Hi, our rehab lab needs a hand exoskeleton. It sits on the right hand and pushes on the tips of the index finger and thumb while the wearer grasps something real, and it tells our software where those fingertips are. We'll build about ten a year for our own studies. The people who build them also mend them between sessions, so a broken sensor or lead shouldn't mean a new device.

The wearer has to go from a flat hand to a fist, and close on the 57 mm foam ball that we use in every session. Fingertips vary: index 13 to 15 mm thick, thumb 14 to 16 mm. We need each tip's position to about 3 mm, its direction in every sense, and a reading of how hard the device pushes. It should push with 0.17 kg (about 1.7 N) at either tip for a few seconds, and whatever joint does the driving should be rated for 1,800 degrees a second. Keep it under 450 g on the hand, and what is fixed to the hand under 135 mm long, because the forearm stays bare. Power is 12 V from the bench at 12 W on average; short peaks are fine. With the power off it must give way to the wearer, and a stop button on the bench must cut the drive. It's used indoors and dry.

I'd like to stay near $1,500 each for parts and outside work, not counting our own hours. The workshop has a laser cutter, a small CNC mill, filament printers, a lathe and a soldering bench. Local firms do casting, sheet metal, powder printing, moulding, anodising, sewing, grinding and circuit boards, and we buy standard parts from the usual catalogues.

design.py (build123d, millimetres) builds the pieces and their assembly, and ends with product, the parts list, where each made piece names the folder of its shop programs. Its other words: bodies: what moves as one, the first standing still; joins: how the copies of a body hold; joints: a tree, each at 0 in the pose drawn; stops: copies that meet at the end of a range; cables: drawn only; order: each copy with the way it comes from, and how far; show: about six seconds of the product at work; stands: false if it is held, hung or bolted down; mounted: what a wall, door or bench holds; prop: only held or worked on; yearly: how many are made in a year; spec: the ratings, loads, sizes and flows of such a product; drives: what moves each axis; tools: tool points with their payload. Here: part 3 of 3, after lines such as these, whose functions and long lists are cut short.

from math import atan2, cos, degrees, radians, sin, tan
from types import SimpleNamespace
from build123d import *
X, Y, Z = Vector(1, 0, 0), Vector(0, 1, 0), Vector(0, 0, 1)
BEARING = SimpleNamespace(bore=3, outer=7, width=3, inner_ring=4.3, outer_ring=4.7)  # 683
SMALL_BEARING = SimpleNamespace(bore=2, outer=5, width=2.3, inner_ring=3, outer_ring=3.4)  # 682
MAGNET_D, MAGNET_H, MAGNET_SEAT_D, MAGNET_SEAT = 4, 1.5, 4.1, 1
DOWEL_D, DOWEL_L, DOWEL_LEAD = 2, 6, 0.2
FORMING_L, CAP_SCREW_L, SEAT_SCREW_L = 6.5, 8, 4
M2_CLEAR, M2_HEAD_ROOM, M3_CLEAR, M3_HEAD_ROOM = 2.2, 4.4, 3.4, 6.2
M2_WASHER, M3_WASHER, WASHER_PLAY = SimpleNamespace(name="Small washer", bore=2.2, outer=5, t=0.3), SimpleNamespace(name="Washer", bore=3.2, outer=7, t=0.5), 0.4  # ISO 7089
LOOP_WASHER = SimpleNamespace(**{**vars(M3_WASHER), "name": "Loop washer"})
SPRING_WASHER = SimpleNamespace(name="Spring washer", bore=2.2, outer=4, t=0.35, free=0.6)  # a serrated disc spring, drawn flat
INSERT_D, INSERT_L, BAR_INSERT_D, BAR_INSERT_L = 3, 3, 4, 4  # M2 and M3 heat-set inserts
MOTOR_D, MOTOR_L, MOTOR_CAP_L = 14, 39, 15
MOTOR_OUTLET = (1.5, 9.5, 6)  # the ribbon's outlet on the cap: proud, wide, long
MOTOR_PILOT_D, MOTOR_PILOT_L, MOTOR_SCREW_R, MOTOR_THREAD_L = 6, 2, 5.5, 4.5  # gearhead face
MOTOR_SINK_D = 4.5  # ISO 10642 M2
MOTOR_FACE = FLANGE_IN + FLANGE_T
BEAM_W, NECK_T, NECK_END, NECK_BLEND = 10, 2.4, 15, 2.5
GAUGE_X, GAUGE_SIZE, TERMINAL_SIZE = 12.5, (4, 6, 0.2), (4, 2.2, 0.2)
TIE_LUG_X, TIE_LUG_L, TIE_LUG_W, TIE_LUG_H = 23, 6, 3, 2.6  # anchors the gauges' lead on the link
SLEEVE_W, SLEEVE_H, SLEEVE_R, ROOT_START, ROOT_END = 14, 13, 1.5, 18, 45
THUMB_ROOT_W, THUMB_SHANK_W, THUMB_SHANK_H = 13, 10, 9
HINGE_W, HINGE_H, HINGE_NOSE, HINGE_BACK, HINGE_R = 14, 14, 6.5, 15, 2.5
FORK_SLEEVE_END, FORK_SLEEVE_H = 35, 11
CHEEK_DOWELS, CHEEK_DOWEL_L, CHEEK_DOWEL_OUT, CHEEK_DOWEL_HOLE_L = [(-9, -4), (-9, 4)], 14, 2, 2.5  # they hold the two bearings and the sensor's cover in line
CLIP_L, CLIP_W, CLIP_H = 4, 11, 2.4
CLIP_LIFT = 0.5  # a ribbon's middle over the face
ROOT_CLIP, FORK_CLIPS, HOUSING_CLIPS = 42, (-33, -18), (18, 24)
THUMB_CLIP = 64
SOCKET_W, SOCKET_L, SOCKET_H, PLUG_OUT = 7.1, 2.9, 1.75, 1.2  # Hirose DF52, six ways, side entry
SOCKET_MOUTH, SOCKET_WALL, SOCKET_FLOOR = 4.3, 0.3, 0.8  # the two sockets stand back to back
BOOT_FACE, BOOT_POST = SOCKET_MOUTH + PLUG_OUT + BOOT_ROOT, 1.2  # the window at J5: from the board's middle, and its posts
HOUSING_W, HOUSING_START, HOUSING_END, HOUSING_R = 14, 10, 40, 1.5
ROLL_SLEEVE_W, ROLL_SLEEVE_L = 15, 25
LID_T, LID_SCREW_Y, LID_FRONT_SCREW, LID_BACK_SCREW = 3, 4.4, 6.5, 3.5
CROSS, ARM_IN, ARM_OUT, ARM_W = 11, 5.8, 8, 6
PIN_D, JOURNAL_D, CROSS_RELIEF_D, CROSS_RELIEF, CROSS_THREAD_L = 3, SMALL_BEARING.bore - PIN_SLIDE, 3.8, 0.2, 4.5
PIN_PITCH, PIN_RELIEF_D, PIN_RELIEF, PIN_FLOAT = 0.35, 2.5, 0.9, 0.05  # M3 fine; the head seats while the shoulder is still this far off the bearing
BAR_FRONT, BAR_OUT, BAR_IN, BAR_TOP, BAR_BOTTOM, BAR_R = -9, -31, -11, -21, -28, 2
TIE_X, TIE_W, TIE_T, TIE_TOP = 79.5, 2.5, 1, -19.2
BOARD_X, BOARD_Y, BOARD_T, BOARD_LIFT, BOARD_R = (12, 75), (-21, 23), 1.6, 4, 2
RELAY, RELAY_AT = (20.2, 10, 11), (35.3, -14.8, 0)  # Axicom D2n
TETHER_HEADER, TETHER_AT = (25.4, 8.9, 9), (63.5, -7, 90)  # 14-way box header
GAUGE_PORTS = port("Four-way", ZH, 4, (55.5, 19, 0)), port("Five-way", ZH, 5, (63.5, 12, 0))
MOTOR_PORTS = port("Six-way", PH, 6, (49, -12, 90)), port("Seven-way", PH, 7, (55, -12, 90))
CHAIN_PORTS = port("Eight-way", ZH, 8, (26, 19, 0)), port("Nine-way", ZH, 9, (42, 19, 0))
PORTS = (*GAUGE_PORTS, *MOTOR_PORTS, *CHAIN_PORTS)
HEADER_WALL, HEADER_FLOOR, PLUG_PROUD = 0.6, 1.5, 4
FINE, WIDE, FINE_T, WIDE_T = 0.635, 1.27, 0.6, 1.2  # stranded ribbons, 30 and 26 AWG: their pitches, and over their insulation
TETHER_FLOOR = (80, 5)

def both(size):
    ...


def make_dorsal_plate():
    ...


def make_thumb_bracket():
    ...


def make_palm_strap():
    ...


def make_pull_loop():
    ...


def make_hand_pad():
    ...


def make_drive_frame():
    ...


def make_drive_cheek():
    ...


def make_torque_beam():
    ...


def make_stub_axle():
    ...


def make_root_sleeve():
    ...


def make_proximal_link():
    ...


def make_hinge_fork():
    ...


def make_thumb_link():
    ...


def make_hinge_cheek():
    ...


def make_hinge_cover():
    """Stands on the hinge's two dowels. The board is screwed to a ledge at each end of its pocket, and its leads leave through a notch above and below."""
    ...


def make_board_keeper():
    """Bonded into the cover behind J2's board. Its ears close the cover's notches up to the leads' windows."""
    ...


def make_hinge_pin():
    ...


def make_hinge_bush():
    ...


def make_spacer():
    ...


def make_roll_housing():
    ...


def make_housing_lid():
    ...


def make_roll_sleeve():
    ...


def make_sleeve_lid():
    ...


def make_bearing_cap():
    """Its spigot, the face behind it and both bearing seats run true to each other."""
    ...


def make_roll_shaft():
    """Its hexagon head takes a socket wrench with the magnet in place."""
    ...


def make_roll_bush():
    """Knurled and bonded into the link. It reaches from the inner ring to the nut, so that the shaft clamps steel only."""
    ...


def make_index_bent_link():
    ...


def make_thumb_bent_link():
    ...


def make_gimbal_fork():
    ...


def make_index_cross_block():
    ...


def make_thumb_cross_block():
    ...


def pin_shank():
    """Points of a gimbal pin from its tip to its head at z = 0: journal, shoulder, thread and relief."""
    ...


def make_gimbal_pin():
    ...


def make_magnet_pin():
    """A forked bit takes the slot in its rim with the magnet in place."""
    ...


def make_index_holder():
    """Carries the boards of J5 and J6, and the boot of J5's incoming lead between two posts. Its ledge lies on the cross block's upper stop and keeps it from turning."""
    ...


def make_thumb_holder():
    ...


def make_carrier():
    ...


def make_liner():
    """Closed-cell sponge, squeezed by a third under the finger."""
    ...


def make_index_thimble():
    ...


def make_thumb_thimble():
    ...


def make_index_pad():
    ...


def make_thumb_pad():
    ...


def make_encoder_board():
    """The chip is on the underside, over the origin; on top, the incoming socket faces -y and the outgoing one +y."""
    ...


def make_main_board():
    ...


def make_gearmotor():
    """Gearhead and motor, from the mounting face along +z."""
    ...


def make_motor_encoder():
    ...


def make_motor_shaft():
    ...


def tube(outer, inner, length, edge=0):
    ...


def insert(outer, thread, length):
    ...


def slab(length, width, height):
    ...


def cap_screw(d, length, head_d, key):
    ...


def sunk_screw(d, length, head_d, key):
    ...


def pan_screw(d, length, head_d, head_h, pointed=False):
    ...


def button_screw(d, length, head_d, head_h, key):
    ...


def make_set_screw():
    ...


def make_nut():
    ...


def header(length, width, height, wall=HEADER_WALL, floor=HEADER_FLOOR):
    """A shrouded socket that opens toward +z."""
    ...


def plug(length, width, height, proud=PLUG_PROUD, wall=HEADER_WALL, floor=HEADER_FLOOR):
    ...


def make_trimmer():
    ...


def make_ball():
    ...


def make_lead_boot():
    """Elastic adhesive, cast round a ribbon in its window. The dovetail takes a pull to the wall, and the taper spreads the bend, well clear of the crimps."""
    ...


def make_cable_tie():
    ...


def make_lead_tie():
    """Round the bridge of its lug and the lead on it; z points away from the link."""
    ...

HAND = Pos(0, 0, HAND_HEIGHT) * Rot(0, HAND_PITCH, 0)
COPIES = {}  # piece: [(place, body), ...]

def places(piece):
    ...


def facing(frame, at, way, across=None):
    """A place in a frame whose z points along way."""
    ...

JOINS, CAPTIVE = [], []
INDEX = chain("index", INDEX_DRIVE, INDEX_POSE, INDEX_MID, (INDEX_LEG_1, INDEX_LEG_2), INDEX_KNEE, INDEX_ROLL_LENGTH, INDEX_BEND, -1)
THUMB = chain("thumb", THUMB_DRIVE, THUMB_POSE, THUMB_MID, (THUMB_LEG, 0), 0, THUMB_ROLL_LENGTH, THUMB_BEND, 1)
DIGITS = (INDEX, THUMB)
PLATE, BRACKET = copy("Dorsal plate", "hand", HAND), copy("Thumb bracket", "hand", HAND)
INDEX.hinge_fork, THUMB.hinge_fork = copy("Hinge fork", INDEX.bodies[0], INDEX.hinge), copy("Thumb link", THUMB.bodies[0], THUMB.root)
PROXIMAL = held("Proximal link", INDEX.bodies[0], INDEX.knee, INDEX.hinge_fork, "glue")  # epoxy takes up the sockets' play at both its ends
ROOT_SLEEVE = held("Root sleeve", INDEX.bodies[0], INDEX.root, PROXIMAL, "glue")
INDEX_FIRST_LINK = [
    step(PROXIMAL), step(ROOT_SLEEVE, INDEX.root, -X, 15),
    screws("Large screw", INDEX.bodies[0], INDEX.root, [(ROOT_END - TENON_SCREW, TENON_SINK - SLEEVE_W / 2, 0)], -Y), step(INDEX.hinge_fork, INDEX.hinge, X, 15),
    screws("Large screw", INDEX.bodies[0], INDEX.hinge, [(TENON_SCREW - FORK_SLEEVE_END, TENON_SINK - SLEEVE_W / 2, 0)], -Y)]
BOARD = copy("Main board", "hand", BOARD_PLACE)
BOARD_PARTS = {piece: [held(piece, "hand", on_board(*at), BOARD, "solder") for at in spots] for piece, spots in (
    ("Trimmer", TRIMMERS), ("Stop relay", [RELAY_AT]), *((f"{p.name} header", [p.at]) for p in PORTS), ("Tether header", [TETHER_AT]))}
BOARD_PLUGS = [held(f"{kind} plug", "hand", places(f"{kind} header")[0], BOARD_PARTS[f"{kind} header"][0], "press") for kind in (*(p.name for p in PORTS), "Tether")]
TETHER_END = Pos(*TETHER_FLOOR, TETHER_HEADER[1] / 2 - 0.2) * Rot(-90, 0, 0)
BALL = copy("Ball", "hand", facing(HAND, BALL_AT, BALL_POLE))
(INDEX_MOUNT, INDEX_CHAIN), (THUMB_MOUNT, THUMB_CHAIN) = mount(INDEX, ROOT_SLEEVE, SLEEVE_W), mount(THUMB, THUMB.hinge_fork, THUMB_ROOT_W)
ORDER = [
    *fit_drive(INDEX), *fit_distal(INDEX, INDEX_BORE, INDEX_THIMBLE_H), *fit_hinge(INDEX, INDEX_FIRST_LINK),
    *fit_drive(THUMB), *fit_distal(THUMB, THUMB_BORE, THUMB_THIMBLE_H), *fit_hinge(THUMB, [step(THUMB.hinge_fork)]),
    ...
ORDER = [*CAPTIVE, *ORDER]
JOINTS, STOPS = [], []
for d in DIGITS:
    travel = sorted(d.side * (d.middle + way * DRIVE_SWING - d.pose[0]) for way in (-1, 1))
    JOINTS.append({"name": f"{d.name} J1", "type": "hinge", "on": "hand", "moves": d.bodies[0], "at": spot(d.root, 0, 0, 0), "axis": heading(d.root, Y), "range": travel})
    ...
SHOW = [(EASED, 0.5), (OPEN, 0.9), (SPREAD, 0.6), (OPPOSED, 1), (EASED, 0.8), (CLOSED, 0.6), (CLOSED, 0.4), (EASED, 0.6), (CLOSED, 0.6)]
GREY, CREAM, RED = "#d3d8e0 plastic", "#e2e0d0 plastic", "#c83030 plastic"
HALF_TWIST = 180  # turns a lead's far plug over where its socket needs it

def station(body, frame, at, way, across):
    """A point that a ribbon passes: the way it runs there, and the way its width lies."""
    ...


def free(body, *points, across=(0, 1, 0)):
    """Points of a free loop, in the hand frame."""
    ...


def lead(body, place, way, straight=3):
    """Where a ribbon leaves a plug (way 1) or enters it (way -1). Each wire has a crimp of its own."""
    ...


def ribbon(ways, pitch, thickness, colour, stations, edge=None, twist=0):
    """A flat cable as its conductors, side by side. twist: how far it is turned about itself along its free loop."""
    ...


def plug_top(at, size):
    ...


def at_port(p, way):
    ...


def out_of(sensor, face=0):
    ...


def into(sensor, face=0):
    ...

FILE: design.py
def chain_lead(*stations, twist=0):
    """One of a digit's five leads, with a plug at each end."""
    return ribbon(6, FINE, FINE_T, GREY, stations, twist=twist)


def through_clip(body, frame, x, z, way=1):
    return [station(body, frame, (x + way * end, 0, z), (way, 0, 0), Y) for end in both(CLIP_L)]


def into_housing(d):
    """Down between the clips on the J3 housing, under the second, and through the roof."""
    body, z = d.bodies[1], HOUSING_W / 2 + CLIP_LIFT
    first, second = HOUSING_CLIPS
    return [*[station(body, d.housing, (first + CLIP_L / 2 + CLIP_LIFT, 0, z + up), (0, 0, -1), Y) for up in (6, 3 * FINE_T)],
            *[station(body, d.housing, (second + end, 0, z), (1, 0, 0), Y) for end in both(CLIP_L - FINE_T)], into(d.encoder_3)[-1]]


def gimbal_jumper(d, reach):
    """From the J5 board round the holder's corner to the J6 board. Its wires are parted and cut to length singly, so that they can cross."""
    turn = [station(d.bodies[4], d.cross, (0, d.side * y, z), None, X) for y, z in ((reach - 4, reach), (reach, reach - 4))]
    return chain_lead(*out_of(d.encoder_5), *turn, *into(d.encoder_6), twist=HALF_TWIST)


def end_loop(d):
    """The last plug of a chain has one wire, from data to return."""
    return ribbon(1, 0, FINE_T, GREY, [station(d.bodies[4], d.encoder_6.outlet, at, way, Y) for at, way in (
        ((1.2, 0, 0), (0, 0, 1)), ((-0.4, 0, 5), (0, 0, 1)), ((1.6, 0, 7), (1, 0, 0)), ((3.6, 0, 5), (0, 0, -1)), ((2, 0, 0), (0, 0, -1)))])


def motor_lead(d):
    """The ribbon's root at the outlet of the motor's cap."""
    return lead("hand", facing(d.drive, (d.side * (MOTOR_D / 2 + MOTOR_OUTLET[0]), MOTOR_FACE + MOTOR_L + MOTOR_CAP_L / 2, 0), d.side * X, Z), 1, 2.5)


def gauge_lead(d):
    """From the terminal pad, slack, to its tie on the same link; then back in a loop. Only what lies beyond the tie flexes."""
    link, top = d.bodies[0], TIE_LUG_H + FINE_T / 2
    return [station(link, d.beam, (GAUGE_X, -BEAM_W / 2 - TERMINAL_SIZE[2], 0), (0, -1, 0), X), station(link, d.tie, (-8, 0, top + 0.5), (2, 0, 1), (-1, 2, 2)),
            *[station(link, d.tie, at, way, Y) for at, way in (((-TIE_LUG_L / 2, 0, top), (1, 0, 0)), ((TIE_LUG_L / 2, 0, top), (1, 0, 0)), ((7, 0, top + 4), (0, 0, 1)), ((3, 0, top + 8), (-1, 0, 0)))]]


def gauge_wires(d):
    """Four enamelled wires from the terminal pad round each edge of the neck to its two grids: a full bridge. Silicone rubber is brushed over gauges, wires and pad."""
    pad, face = -BEAM_W / 2 - TERMINAL_SIZE[2], NECK_T / 2 + GAUGE_SIZE[2]
    return [cable for way in (-1, 1) for tab in range(4) for cable in ribbon(1, 0, 0.2, "copper", [
        station(d.bodies[0], d.beam, (GAUGE_X + (tab - 1.5) * TERMINAL_SIZE[0] / 4, y, way * z), (0, dy, way * dz), X)
        for y, z, dy, dz in ((pad, 0.7, -1, 1), (pad, face + 0.6, 1, 1), (1 - GAUGE_SIZE[1] / 2, face, 2, -1))])]


# Supply, all from the bench through the 14-way tether (3 x 12 V, 5 x ground, 1 A a conductor):
#   12 V, 3 A fuse, bulk capacitors -> both relay contacts in series -> motor rail -> for each motor an H-bridge with a shunt, and a 0.75 A self-resetting fuse against shorts
#     -> two 26 AWG conductors of its motor ribbon. Rated 0.44 A, 1.27 A at stall. The controller reads the shunt and folds back; whatever it does, an integrator on
#     the shunt lowers the bridge's current limit within seconds, until the bridge draws 0.18 A on average: 2.2 W, which is the rated current at stall
#   12 V -> step-down converter -> 3.3 V, 0.2 A: controller, bus transceiver, bridges and their converters, all encoders
#   12 V, 0.1 A fuse -> stop loop (two tether conductors, each between grounds; the latching button at the bench) -> relay coil, 33 mA -> a transistor that only the
#     controller's pulses keep on. The button cuts both drives, and so does a controller that is blank, in reset or hung
# Signals:
#   each motor encoder: supply, ground, A, B in its motor ribbon -> a timer of the controller. It is zeroed on the stop pin before the device is put on
#   the five joint encoders of a digit: a daisy chain of five six-way leads (3.3 V, ground, clock, select, data, return), header -> J2 -> J3 -> J4 -> J5 -> J6.
#     Each chip lies between the data pins of its two sockets; the return passes through every board, from the end plug's loop to the controller.
#     Every lead joins like pins, 1 to 1 and 6 to 6; the end plug joins 5 and 6
#   each full bridge: terminal pad -> a four-way lead -> its amplifier with zero trimmer, and a 16-bit converter
#   host: CAN pair and the two programming lines in the tether; the reset line stays on the board
# There is no brake and no fan. Each lead that spans a joint of the chain is anchored at the sensors by a boot, or by a clip with a dab of the boots' adhesive.
UNDER_ROOT, UNDER_FORK, UNDER_THUMB = (-height / 2 - CLIP_LIFT for height in (SLEEVE_H, FORK_SLEEVE_H, THUMB_SHANK_H))
BAR_MIDDLE, TETHER_TIED = (BAR_OUT + BAR_IN) / 2, TIE_TOP - WIDE_T / 2  # the cable tie holds the tether and, under it, the thumb's gauge lead
AT_COVER, AT_HOUSING_LID, AT_SLEEVE_LID, AT_SLEEVE_ROOF = HINGE_H / 2, HOUSING_W / 2 + LID_T, ROLL_SLEEVE_W / 2 + LID_T, ROLL_SLEEVE_W / 2
I_LINK, T_LINK = INDEX.bodies[0], THUMB.bodies[0]
CABLES = [
    *chain_lead(
        *at_port(CHAIN_PORTS[0], 1), *free("hand", (36, 16, 13), (48, 10, 34), (35, 2, 37), (22, -6, 19), (8, -18, 13), (-12, -26, 8), (-20, -24, 16), (-11, -20, 23), (-9, -16, 15)),
        *free(I_LINK, (-17, -13, 4), (-27, -6, -3)), *through_clip(I_LINK, INDEX.root, ROOT_CLIP, UNDER_ROOT),
        station(I_LINK, INDEX.knee, (-5, 0, -7), None, Y), *through_clip(I_LINK, INDEX.hinge, FORK_CLIPS[0], UNDER_FORK),
        *[station(I_LINK, INDEX.hinge, at, None, across) for at, across in (((-24, -5, -8), (1, 1, 0)), ((-16, -15, -8), (1, 1, 0)), ((-6, -19, -12), (1, -1, 0)), ((-0.5, -15.5, -14), X))], *into(INDEX.encoder_2, AT_COVER)),
    *chain_lead(*out_of(INDEX.encoder_2, AT_COVER), *free(I_LINK, (-114, 11, 19), (-123, 8, 27)), *free(INDEX.bodies[1], (-133, 5, 19), (-136, 2, 3), (-134, 0, -12)), *into_housing(INDEX), twist=-HALF_TWIST),
    *chain_lead(*out_of(INDEX.encoder_3, AT_HOUSING_LID), *free(INDEX.bodies[1], (-90, 0, -27), (-66, 2, -27)), *free(INDEX.bodies[2], (-50, 5, -35), (-50, 8, -47)),
                *free(INDEX.bodies[3], (-69, 10, -57), (-89, 10, -66)), *into(INDEX.encoder_4, AT_SLEEVE_LID), twist=-HALF_TWIST),
    *chain_lead(*out_of(INDEX.encoder_4, AT_SLEEVE_ROOF), *free(INDEX.bodies[3], (-136, 22, -98), (-151, 22, -110), across=(0, 1, 1)),
                *free(INDEX.bodies[4], (-149, 19, -116), (-124, 17, -107), across=(0, 1, 1)), *free(INDEX.bodies[4], (-112, 20, -106), across=(-1, 0, 2)), *into(INDEX.encoder_5, BOOT_FACE)),
    *gimbal_jumper(INDEX, 17), *end_loop(INDEX),
    *chain_lead(
        *at_port(CHAIN_PORTS[1], 1), *free("hand", (50, 17, 6), (66, 12, 17), (87, 1, 39), (119, -9, 54), (156, -20, 57), (184, -30, 48), (187, -41, 33), (160, -51, 34), (127, -62, 42), (108, -72, 34), (100, -85, 10), across=(1, 2, 1)),
        *free(T_LINK, (96, -90, -36), (97, -90, -61), (89, -88, -83), across=(1, 1, 0)),
        *[station(T_LINK, THUMB.root, at, None, across) for at, across in (((48, -13, -4), (1, 0, 1)), ((54, -4, -9), (1, 1, 0)))], *through_clip(T_LINK, THUMB.root, THUMB_CLIP, UNDER_THUMB),
        *[station(T_LINK, THUMB.hinge, at, None, across) for at, across in (((-15, -3, -9), Y), ((-10, -11, -15), (1, 1, 0)), ((-2, -14, -15), (1, 1, 0)))], *into(THUMB.encoder_2, AT_COVER)),
    *chain_lead(*out_of(THUMB.encoder_2, AT_COVER), *free(T_LINK, (91, -113, -123), across=(0, 1, 1)), *free(THUMB.bodies[1], (87, -115, -134), (68, -118, -139), (54, -114, -140), across=(0, 1, -1)), *into_housing(THUMB)),
    *chain_lead(*out_of(THUMB.encoder_3, AT_HOUSING_LID), *free(THUMB.bodies[1], (43, -89, -110), (36, -100, -106), across=(1, 0, 0)),
                *free(THUMB.bodies[2], (24, -112, -122), (15, -108, -139), (12, -84, -138), across=(1, 0, 0)), *free(THUMB.bodies[3], (13, -70, -119), across=(1, 0, 0)), *into(THUMB.encoder_4, AT_SLEEVE_LID)),
    *chain_lead(*out_of(THUMB.encoder_4, AT_SLEEVE_ROOF), *free(THUMB.bodies[3], (-26, -66, -146), (-36, -58, -152), across=(1, 0, -1)), *free(THUMB.bodies[4], (-41, -50, -146), (-41, -45, -131), across=(0, 1, 0)), *into(THUMB.encoder_5, BOOT_FACE), twist=-HALF_TWIST),
    *gimbal_jumper(THUMB, 22), *end_loop(THUMB),
    *ribbon(6, WIDE, WIDE_T, CREAM, [*motor_lead(INDEX), *free("hand", (24, -56, 12), (35, -49, 31), (35, -40, 50), (42, -31, 48), (46, -23, 30), (48, -15, 13), across=(0, 2, -1)), *at_port(MOTOR_PORTS[0], -1)], RED),
    *ribbon(6, WIDE, WIDE_T, CREAM, [*motor_lead(THUMB), *free("hand", (114, -70, -28), (125, -57, -16), (120, -46, 4), (100, -36, 24), (83, -25, 24), (66, -14, 12)), *at_port(MOTOR_PORTS[1], -1)], RED),

    *ribbon(4, FINE, FINE_T, GREY, [*gauge_lead(INDEX), *free("hand", (-12, 20, 10), (0, 22, 20), (16, 25, 14), (36, 26, 6), (52, 22, 5), across=(0, 0, 1)), *at_port(GAUGE_PORTS[0], -1)]),
    *ribbon(4, FINE, FINE_T, GREY, [
        *gauge_lead(THUMB), *free("hand", (92, -26, -90), (103, -26, -85), (109, -29, -60), (110, -29, -26), (103, -28, -18.5), across=(0, 1, 0)),
        *through_clip("hand", HAND * Pos(0, BAR_OUT + 3, 0), TIE_X, BAR_TOP + FINE_T / 2, -1), *free("hand", (62, -27, -15), (60, -26, 2), (62, -12, 14), (63, 6, 10), across=(1, 0, 0)), *at_port(GAUGE_PORTS[1], -1)]),
    *gauge_wires(INDEX), *gauge_wires(THUMB),
    *ribbon(14, WIDE, WIDE_T, "#c4ccdc plastic", [
        *lead("hand", plug_top(TETHER_AT, TETHER_HEADER), 1, 4), *free("hand", (71, -9, 11), (82, -13, 5), (80, -17, -6)),
        station("hand", HAND, (TIE_X - 3.9, BAR_MIDDLE, TETHER_TIED + 3), (0, 0, -1), Y), *through_clip("hand", HAND * Pos(0, BAR_MIDDLE, 0), TIE_X + 1.1, TETHER_TIED), *free("hand", (89, -20, -18), (105, -10, -10)),
        *free("hand", (126, 16, -1), across=(1, -1, 0)), *free("hand", (143, 38, -15), across=(2, -1, 1)), *free("hand", (167, 45, -53), (202, 48, -89), across=(1, 0, 1)),
        station("hand", Location(), (TETHER_FLOOR[0], TETHER_FLOOR[1] + 42, 10), None, X), *lead("hand", TETHER_END * Pos(0, 0, TETHER_HEADER[2] + PLUG_PROUD), -1, 4)], "#d890b0 plastic"),
]


def copies(piece, shape):
    return [place * shape for place in places(piece)]


if __name__ == "__main__":
    assembly = Compound(children=[
        *copies("Dorsal plate", make_dorsal_plate()),  # Dorsal plate
        *copies("Thumb bracket", make_thumb_bracket()),  # Thumb bracket
        *copies("Palm strap", make_palm_strap()),  # Palm strap
        *copies("Pull loop", make_pull_loop()),  # Pull loop
        *copies("Hand pad", make_hand_pad()),  # Hand pad
        *copies("Drive frame", make_drive_frame()),  # Drive frame
        *copies("Drive cheek", make_drive_cheek()),  # Drive cheek
        *copies("Torque beam", make_torque_beam()),  # Torque beam
        *copies("Stub axle", make_stub_axle()),  # Stub axle
        *copies("Root sleeve", make_root_sleeve()),  # Root sleeve
        *copies("Proximal link", make_proximal_link()),  # Proximal link
        *copies("Hinge fork", make_hinge_fork()),  # Hinge fork
        *copies("Thumb link", make_thumb_link()),  # Thumb link
        *copies("Hinge cheek", make_hinge_cheek()),  # Hinge cheek
        *copies("Hinge cover", make_hinge_cover()),  # Hinge cover
        *copies("Board keeper", make_board_keeper()),  # Board keeper
        *copies("Hinge pin", make_hinge_pin()),  # Hinge pin
        *copies("Hinge bush", make_hinge_bush()),  # Hinge bush
        *copies("Spacer", make_spacer()),  # Spacer
        *copies("Roll housing", make_roll_housing()),  # Roll housing
        *copies("Housing lid", make_housing_lid()),  # Housing lid
        *copies("Roll sleeve", make_roll_sleeve()),  # Roll sleeve
        *copies("Sleeve lid", make_sleeve_lid()),  # Sleeve lid
        *copies("Bearing cap", make_bearing_cap()),  # Bearing cap
        *copies("Roll shaft", make_roll_shaft()),  # Roll shaft
        *copies("Roll bush", make_roll_bush()),  # Roll bush
        *copies("Index bent link", make_index_bent_link()),  # Index bent link
        *copies("Thumb bent link", make_thumb_bent_link()),  # Thumb bent link
        *copies("Gimbal fork", make_gimbal_fork()),  # Gimbal fork
        *copies("Index cross block", make_index_cross_block()),  # Index cross block
        *copies("Thumb cross block", make_thumb_cross_block()),  # Thumb cross block
        *copies("Gimbal pin", make_gimbal_pin()),  # Gimbal pin
        *copies("Magnet pin", make_magnet_pin()),  # Magnet pin
        *copies("Index holder", make_index_holder()),  # Index holder
        *copies("Thumb holder", make_thumb_holder()),  # Thumb holder
        *copies("Carrier", make_carrier()),  # Carrier
        *copies("Index thimble", make_index_thimble()),  # Index thimble
        *copies("Thumb thimble", make_thumb_thimble()),  # Thumb thimble
        *copies("Index pad", make_index_pad()),  # Index pad
        *copies("Thumb pad", make_thumb_pad()),  # Thumb pad
        *copies("Liner", make_liner()),  # Liner
        *copies("Encoder board", make_encoder_board()),  # Encoder board
        *copies("Main board", make_main_board()),  # Main board
        *copies("Gearmotor", make_gearmotor()),  # Gearmotor
        *copies("Motor encoder", make_motor_encoder()),  # Motor encoder
        *copies("Motor shaft", make_motor_shaft()),  # Motor shaft
        *copies("Strain gauge", slab(*GAUGE_SIZE)),  # Strain gauge
        *copies("Terminal pad", slab(*TERMINAL_SIZE)),  # Terminal pad
        *copies("Bearing inner ring", tube(BEARING.inner_ring, BEARING.bore, BEARING.width)),  # Bearing inner ring
        *copies("Bearing outer ring", tube(BEARING.outer, BEARING.outer_ring, BEARING.width, 0.15)),  # Bearing outer ring
        *copies("Gimbal bearing inner ring", tube(SMALL_BEARING.inner_ring, SMALL_BEARING.bore, SMALL_BEARING.width)),  # Gimbal bearing inner ring
        *copies("Gimbal bearing outer ring", tube(SMALL_BEARING.outer, SMALL_BEARING.outer_ring, SMALL_BEARING.width, 0.1)),  # Gimbal bearing outer ring
        *copies("Magnet", tube(MAGNET_D, 0, MAGNET_H, 0.15)),  # Magnet
        *copies("Dowel", tube(DOWEL_D, 0, DOWEL_L, 0.2)),  # Dowel
        *copies("Hinge dowel", tube(DOWEL_D, 0, CHEEK_DOWEL_L, 0.2)),  # Hinge dowel
        *copies("Roll nut", make_nut()),  # Roll nut
        *copies("Set screw", make_set_screw()),  # Set screw
        *copies("Motor screw", sunk_screw(2, 6, MOTOR_SINK_D, 1.3)),  # Motor screw
        *copies("Cheek screw", cap_screw(2, 8, 3.8, 1.5)),  # Cheek screw
        *copies("Tang screw", cap_screw(2, 6, 3.8, 1.5)),  # Tang screw
        *copies("Frame screw", cap_screw(3, 8, 5.5, 2.5)),  # Frame screw
        *copies("Bar screw", pan_screw(3, 6, 5.6, 2.4)),  # Bar screw
        *copies("Button screw", button_screw(3, 8, 5.7, 1.65, 2)),  # Button screw
        *copies("Board screw", pan_screw(2, 8, 4, 1.6)),  # Board screw
        *copies("Pan screw", pan_screw(2, 5, 4, 1.6)),  # Pan screw
        *copies("Pin screw", pan_screw(2, 4, 4, 1.6)),  # Pin screw
        *copies("Small screw", pan_screw(1.6, FORMING_L, 3, 1.3, True)),  # Small screw
        *copies("Cap screw", pan_screw(1.6, CAP_SCREW_L, 3, 1.3, True)),  # Cap screw
        *copies("Large screw", pan_screw(2.2, FORMING_L, 4.2, 1.8, True)),  # Large screw
        *copies("Seat screw", pan_screw(1.6, SEAT_SCREW_L, 3, 1.3, True)),  # Seat screw
        *copies("Washer", tube(M3_WASHER.outer, M3_WASHER.bore, M3_WASHER.t)),  # Washer
        *copies("Small washer", tube(M2_WASHER.outer, M2_WASHER.bore, M2_WASHER.t)),  # Small washer
        *copies("Loop washer", tube(LOOP_WASHER.outer, LOOP_WASHER.bore, LOOP_WASHER.t)),  # Loop washer
        *copies("Spring washer", tube(SPRING_WASHER.outer, SPRING_WASHER.bore, SPRING_WASHER.t)),  # Spring washer
        *copies("Insert", insert(INSERT_D, 2, INSERT_L)),  # Insert
        *copies("Bar insert", insert(BAR_INSERT_D, 3, BAR_INSERT_L)),  # Bar insert
        *copies("Board spacer", tube(5, M2_CLEAR, BOARD_LIFT)),  # Board spacer
        *copies("Encoder socket", header(SOCKET_W, SOCKET_H, SOCKET_L, SOCKET_WALL, SOCKET_FLOOR)),  # Encoder socket
        *copies("Encoder plug", plug(SOCKET_W, SOCKET_H, SOCKET_L, PLUG_OUT, SOCKET_WALL, SOCKET_FLOOR)),  # Encoder plug
        *copies("Trimmer", make_trimmer()),  # Trimmer
        *copies("Stop relay", slab(*RELAY)),  # Stop relay
        *copies("Four-way header", header(*GAUGE_PORTS[0].size)),  # Four-way header
        *copies("Four-way plug", plug(*GAUGE_PORTS[0].size)),  # Four-way plug
        *copies("Five-way header", header(*GAUGE_PORTS[1].size)),  # Five-way header
        *copies("Five-way plug", plug(*GAUGE_PORTS[1].size)),  # Five-way plug
        *copies("Six-way header", header(*MOTOR_PORTS[0].size)),  # Six-way header
        *copies("Six-way plug", plug(*MOTOR_PORTS[0].size)),  # Six-way plug
        *copies("Seven-way header", header(*MOTOR_PORTS[1].size)),  # Seven-way header
        *copies("Seven-way plug", plug(*MOTOR_PORTS[1].size)),  # Seven-way plug
        *copies("Eight-way header", header(*CHAIN_PORTS[0].size)),  # Eight-way header
        *copies("Eight-way plug", plug(*CHAIN_PORTS[0].size)),  # Eight-way plug
        *copies("Nine-way header", header(*CHAIN_PORTS[1].size)),  # Nine-way header
        *copies("Nine-way plug", plug(*CHAIN_PORTS[1].size)),  # Nine-way plug
        *copies("Tether header", header(*TETHER_HEADER)),  # Tether header
        *copies("Tether plug", plug(*TETHER_HEADER)),  # Tether plug
        *copies("Ball", make_ball()),  # Ball
        *copies("Cable tie", make_cable_tie()),  # Cable tie
        *copies("Lead tie", make_lead_tie()),  # Lead tie
        *copies("Lead boot", make_lead_boot()),  # Lead boot
    ])


def made(piece, material, finish, **more):
    return {piece: {"folder": piece.lower().replace(" ", "_"), "material": material, "finish": finish, **more}}


def tapped(d, pitch, start, end, male=False):
    return {"male": male, "d": d, "pitch": pitch, "from": list(start), "to": list(end)}


def arm_threads(axis):
    return [tapped(PIN_D, PIN_PITCH, way * axis * ARM_OUT, way * axis * ARM_IN) for way in (-1, 1)]


def connector(p):
    """A header of the main board and its crimp plug."""
    rating, common = f"{p.ways} ways, {p.series.rating}", {"material": "PA6", "grams": round(0.03 * p.ways * p.series.pitch, 2)}
    return {f"{p.name} header": {"bought": f"JST {p.series.header.format(p.ways)} header, {rating}", "finish": "#ece8da plastic", **common},
            f"{p.name} plug": {"bought": f"JST {p.series.name}R-{p.ways} plug, {rating}, with {p.series.contacts}", "finish": "white plastic", **common}}


PIN_THREAD = [tapped(PIN_D, PIN_PITCH, (0, 0, pin_shank()[4][1]), (0, 0, -PIN_RELIEF), male=True)]

GEARMOTOR = "DC gearmotor 14 mm, 12 V 5 W, planetary gearhead 30.2:1, magnetic encoder 1024 counts"
RATED_TORQUE, STALL_TORQUE = 0.166, 0.48
GEAR_EFFICIENCY = 0.8  # two planetary stages

product = {
    "name": "Two-digit fingertip hand exoskeleton",
    "yearly": 10,
    "pieces": {
        **made("Dorsal plate", "ABS", "black plastic"),
        **made("Thumb bracket", "ABS", "black plastic"),
        **made("Palm strap", "fabric", "black fabric"),
        **made("Pull loop", "fabric", "black fabric"),
        **made("Hand pad", "foam", "black foam"),
        **made("Drive frame", "aluminium 6061-T6", "aluminium"),
        **made("Drive cheek", "aluminium 6061-T6", "aluminium"),
        **made("Torque beam", "aluminium 7075-T6", "white paint"),
        **made("Stub axle", "stainless steel 303", "stainless steel"),
        **made("Root sleeve", "ABS", "black plastic"),
        **made("Proximal link", "ABS", "black plastic"),
        **made("Hinge fork", "ABS", "black plastic"),
        **made("Thumb link", "ABS", "white plastic"),
        **made("Hinge cheek", "ABS", "white plastic"),
        **made("Hinge cover", "ABS", "black plastic"),
        **made("Board keeper", "ABS", "black plastic"),
        **made("Hinge pin", "stainless steel 303", "stainless steel"),
        **made("Hinge bush", "stainless steel 303", "stainless steel"),
        **made("Spacer", "brass C360", "brass"),
        **made("Roll housing", "ABS", "white plastic"),
        **made("Housing lid", "ABS", "black plastic"),
        **made("Roll sleeve", "ABS", "black plastic"),
        **made("Sleeve lid", "ABS", "black plastic"),
        **made("Bearing cap", "acetal (POM)", "black plastic"),
        **made("Roll shaft", "stainless steel 303", "stainless steel"),
        **made("Roll bush", "stainless steel 303", "stainless steel"),
        **made("Index bent link", "PA12", "black plastic"),
        **made("Thumb bent link", "PA12", "black plastic"),
        **made("Gimbal fork", "aluminium 6061-T6", "aluminium", threads=arm_threads(Z)),
        **made("Index cross block", "aluminium 6061-T6", "aluminium"),
        **made("Thumb cross block", "aluminium 6061-T6", "aluminium"),
        **made("Gimbal pin", "stainless steel 303", "stainless steel", threads=PIN_THREAD),
        **made("Magnet pin", "stainless steel 303", "stainless steel", threads=PIN_THREAD),
        **made("Index holder", "PA12", "white plastic"),
        **made("Thumb holder", "PA12", "white plastic"),
        **made("Carrier", "aluminium 6061-T6", "aluminium", threads=arm_threads(Y)),
        **made("Index thimble", "ABS", "#e0204a plastic"),
        **made("Thumb thimble", "ABS", "white plastic"),
        **made("Index pad", "ABS", "#e0204a plastic"),
        **made("Thumb pad", "ABS", "white plastic"),
        **made("Liner", "foam", "black foam"),
        **made("Encoder board", "FR4", "#1f5a35 plastic"),
        **made("Main board", "FR4", "#3c4a22 plastic"),
        "Gearmotor": {"bought": GEARMOTOR, "finish": "stainless steel", "material": "steel", "grams": 33, "threads": [tapped(2, 0.4, (way * MOTOR_SCREW_R, 0, 0), (way * MOTOR_SCREW_R, 0, MOTOR_THREAD_L)) for way in (-1, 1)]},
        "Motor encoder": {"bought": GEARMOTOR, "finish": "black plastic", "material": "PBT-GF30", "grams": 3},
        "Motor shaft": {"bought": GEARMOTOR, "finish": "stainless steel", "material": "steel", "grams": 1},
        "Strain gauge": {"bought": "foil strain gauge, two parallel grids of 350 ohm, matched to aluminium, with solder tabs", "finish": "#c8862a plastic", "material": "polyimide", "grams": 0.01},
        "Terminal pad": {"bought": "bondable solder terminal for strain gauges, 4 tabs", "finish": "#c8862a plastic", "material": "polyimide", "grams": 0.01},
        "Bearing inner ring": {"bought": "BEARING 683"},
        "Bearing outer ring": {"bought": "BEARING 683"},
        "Gimbal bearing inner ring": {"bought": "ball bearing 682ZZ 2 x 5 x 2.3", "finish": "stainless steel", "material": "stainless steel 420", "grams": 0.07},
        "Gimbal bearing outer ring": {"bought": "ball bearing 682ZZ 2 x 5 x 2.3", "finish": "stainless steel", "material": "stainless steel 420", "grams": 0.15},
        "Magnet": {"bought": "neodymium disc magnet 4 x 1.5, magnetised across its diameter", "finish": "chrome", "material": "steel", "grams": 0.14},
        "Dowel": {"bought": "hardened dowel pin ISO 8734, 2 m6 x 6", "finish": "steel", "material": "bearing steel 100Cr6", "grams": 0.15},
        "Hinge dowel": {"bought": "hardened dowel pin ISO 8734, 2 m6 x 14", "finish": "steel", "material": "bearing steel 100Cr6", "grams": 0.34},
        "Roll nut": {"bought": "ISO10511 M3"},
        "Set screw": {"bought": "ISO4026 M3x5"},
        "Motor screw": {"bought": "ISO10642 M2x6"},
        "Cheek screw": {"bought": "ISO4762 M2x8"},
        "Tang screw": {"bought": "ISO4762 M2x6"},
        "Frame screw": {"bought": "ISO4762 M3x8"},
        "Bar screw": {"bought": "ISO7045 M3x6"},
        "Button screw": {"bought": "ISO7380 M3x8", "finish": "blackened steel"},
        "Board screw": {"bought": "ISO7045 M2x8"},
        "Pan screw": {"bought": "ISO7045 M2x5"},
        "Pin screw": {"bought": "ISO7045 M2x4"},  # with an adhesive patch to DIN 267-27
        "Small screw": {"bought": "TAPPING 1.6x6.5"},
        "Cap screw": {"bought": "TAPPING 1.6x8", "finish": "blackened steel"},
        "Large screw": {"bought": "TAPPING 2.2x6.5"},
        "Seat screw": {"bought": "TAPPING 1.6x4", "finish": "stainless steel", "material": "stainless steel 304"},  # not magnetic
        "Washer": {"bought": "ISO7089 M3"},
        "Small washer": {"bought": "ISO7089 M2"},
        "Loop washer": {"bought": "ISO7089 M3", "finish": "blackened steel"},
        "Spring washer": {"bought": f"Schnorr safety washer S 2, a serrated disc spring 2.2 x 4 x 0.35, free height {SPRING_WASHER.free}", "finish": "zinc steel", "material": "spring steel", "grams": 0.02},
        "Insert": {"bought": "INSERT M2x3"},
        "Bar insert": {"bought": "INSERT M3x4"},
        "Board spacer": {"bought": "nylon spacer 5 x 2.2 x 4", "finish": "white plastic", "material": "PA6", "grams": 0.07},
        "Encoder socket": {"bought": "Hirose DF52-6S-0.8H socket, 6 ways, 1 A", "finish": "#e8e0c8 plastic", "material": "PA6", "grams": 0.05},
        "Encoder plug": {"bought": "Hirose DF52-6P-0.8C plug, 6 ways, 1 A, with DF52-2832PCF crimps for 32 to 28 AWG", "finish": "#e8e0c8 plastic", "material": "PA6", "grams": 0.04},
        "Trimmer": {"bought": "trimmer 3296W 10 kilohm", "finish": "#1565c0 plastic", "material": "PBT-GF30", "grams": 0.8},
        "Stop relay": {"bought": "relay Axicom D2n V23105, 12 V coil, two contacts of 3 A", "finish": "#ece8da plastic", "material": "PBT-GF30", "grams": 5},
        **{name: entry for p in PORTS for name, entry in connector(p).items()},
        "Tether header": {"bought": "box header 2 x 7, 2.54 mm, 1 A a way", "finish": "#dcd8cc plastic", "material": "PBT-GF30", "grams": 1.8},
        "Tether plug": {"bought": "ribbon plug 2 x 7, 2.54 mm, 1 A a way", "finish": "#dcd8cc plastic", "material": "PBT-GF30", "grams": 1.8},
        "Ball": {"bought": "foam exercise ball", "finish": "#b01820 plastic", "material": "foam", "grams": 15, "prop": True},
        "Cable tie": {"bought": "cable tie 2.5 x 100", "finish": "white plastic", "material": "PA6", "grams": 0.25},
        "Lead tie": {"bought": "cable tie 2.5 x 100", "finish": "white plastic", "material": "PA6", "grams": 0.08},
        "Lead boot": {"bought": "polyurethane adhesive sealant, Shore A 50, cast in place", "finish": "#d3d8e0 plastic", "material": "polyurethane rubber", "grams": 0.05},
    },
    "bodies": {body: [f"{piece}-{k}" for piece, entries in COPIES.items() for k, (_, on) in enumerate(entries, 1) if on == body] for body in ("hand", *INDEX.bodies, *THUMB.bodies)},
    "joins": JOINS,
    "joints": JOINTS,
    "stops": STOPS,
    "drives": [{"joint": f"{d.name} J1", "by": [d.motor, d.shaft], "rated": RATED_TORQUE * GEAR_EFFICIENCY, "peak": STALL_TORQUE * GEAR_EFFICIENCY,
                "speed": 1800, "brake": False} for d in DIGITS],  # they give way when unpowered
    "tools": [{"on": d.thimble, "at": d.tip, "payload_kg": 0.17} for d in DIGITS],
    "cables": CABLES,
    "order": ORDER,
    "show": [{"move": {f"{d.name} J{k}": angle for d, angles in zip(DIGITS, grip) for k, angle in enumerate(angles, 1)}, "seconds": seconds} for grip, seconds in SHOW],
    "stands": False,
    "mounted": [PLATE, BALL],
    "spec": {
        "grams": 340,
        "volts": 12, "watts": 12,
        "loads": [{"joint": f"{d.name} J1", "newton_metres": STALL_TORQUE} for d in DIGITS]},
}
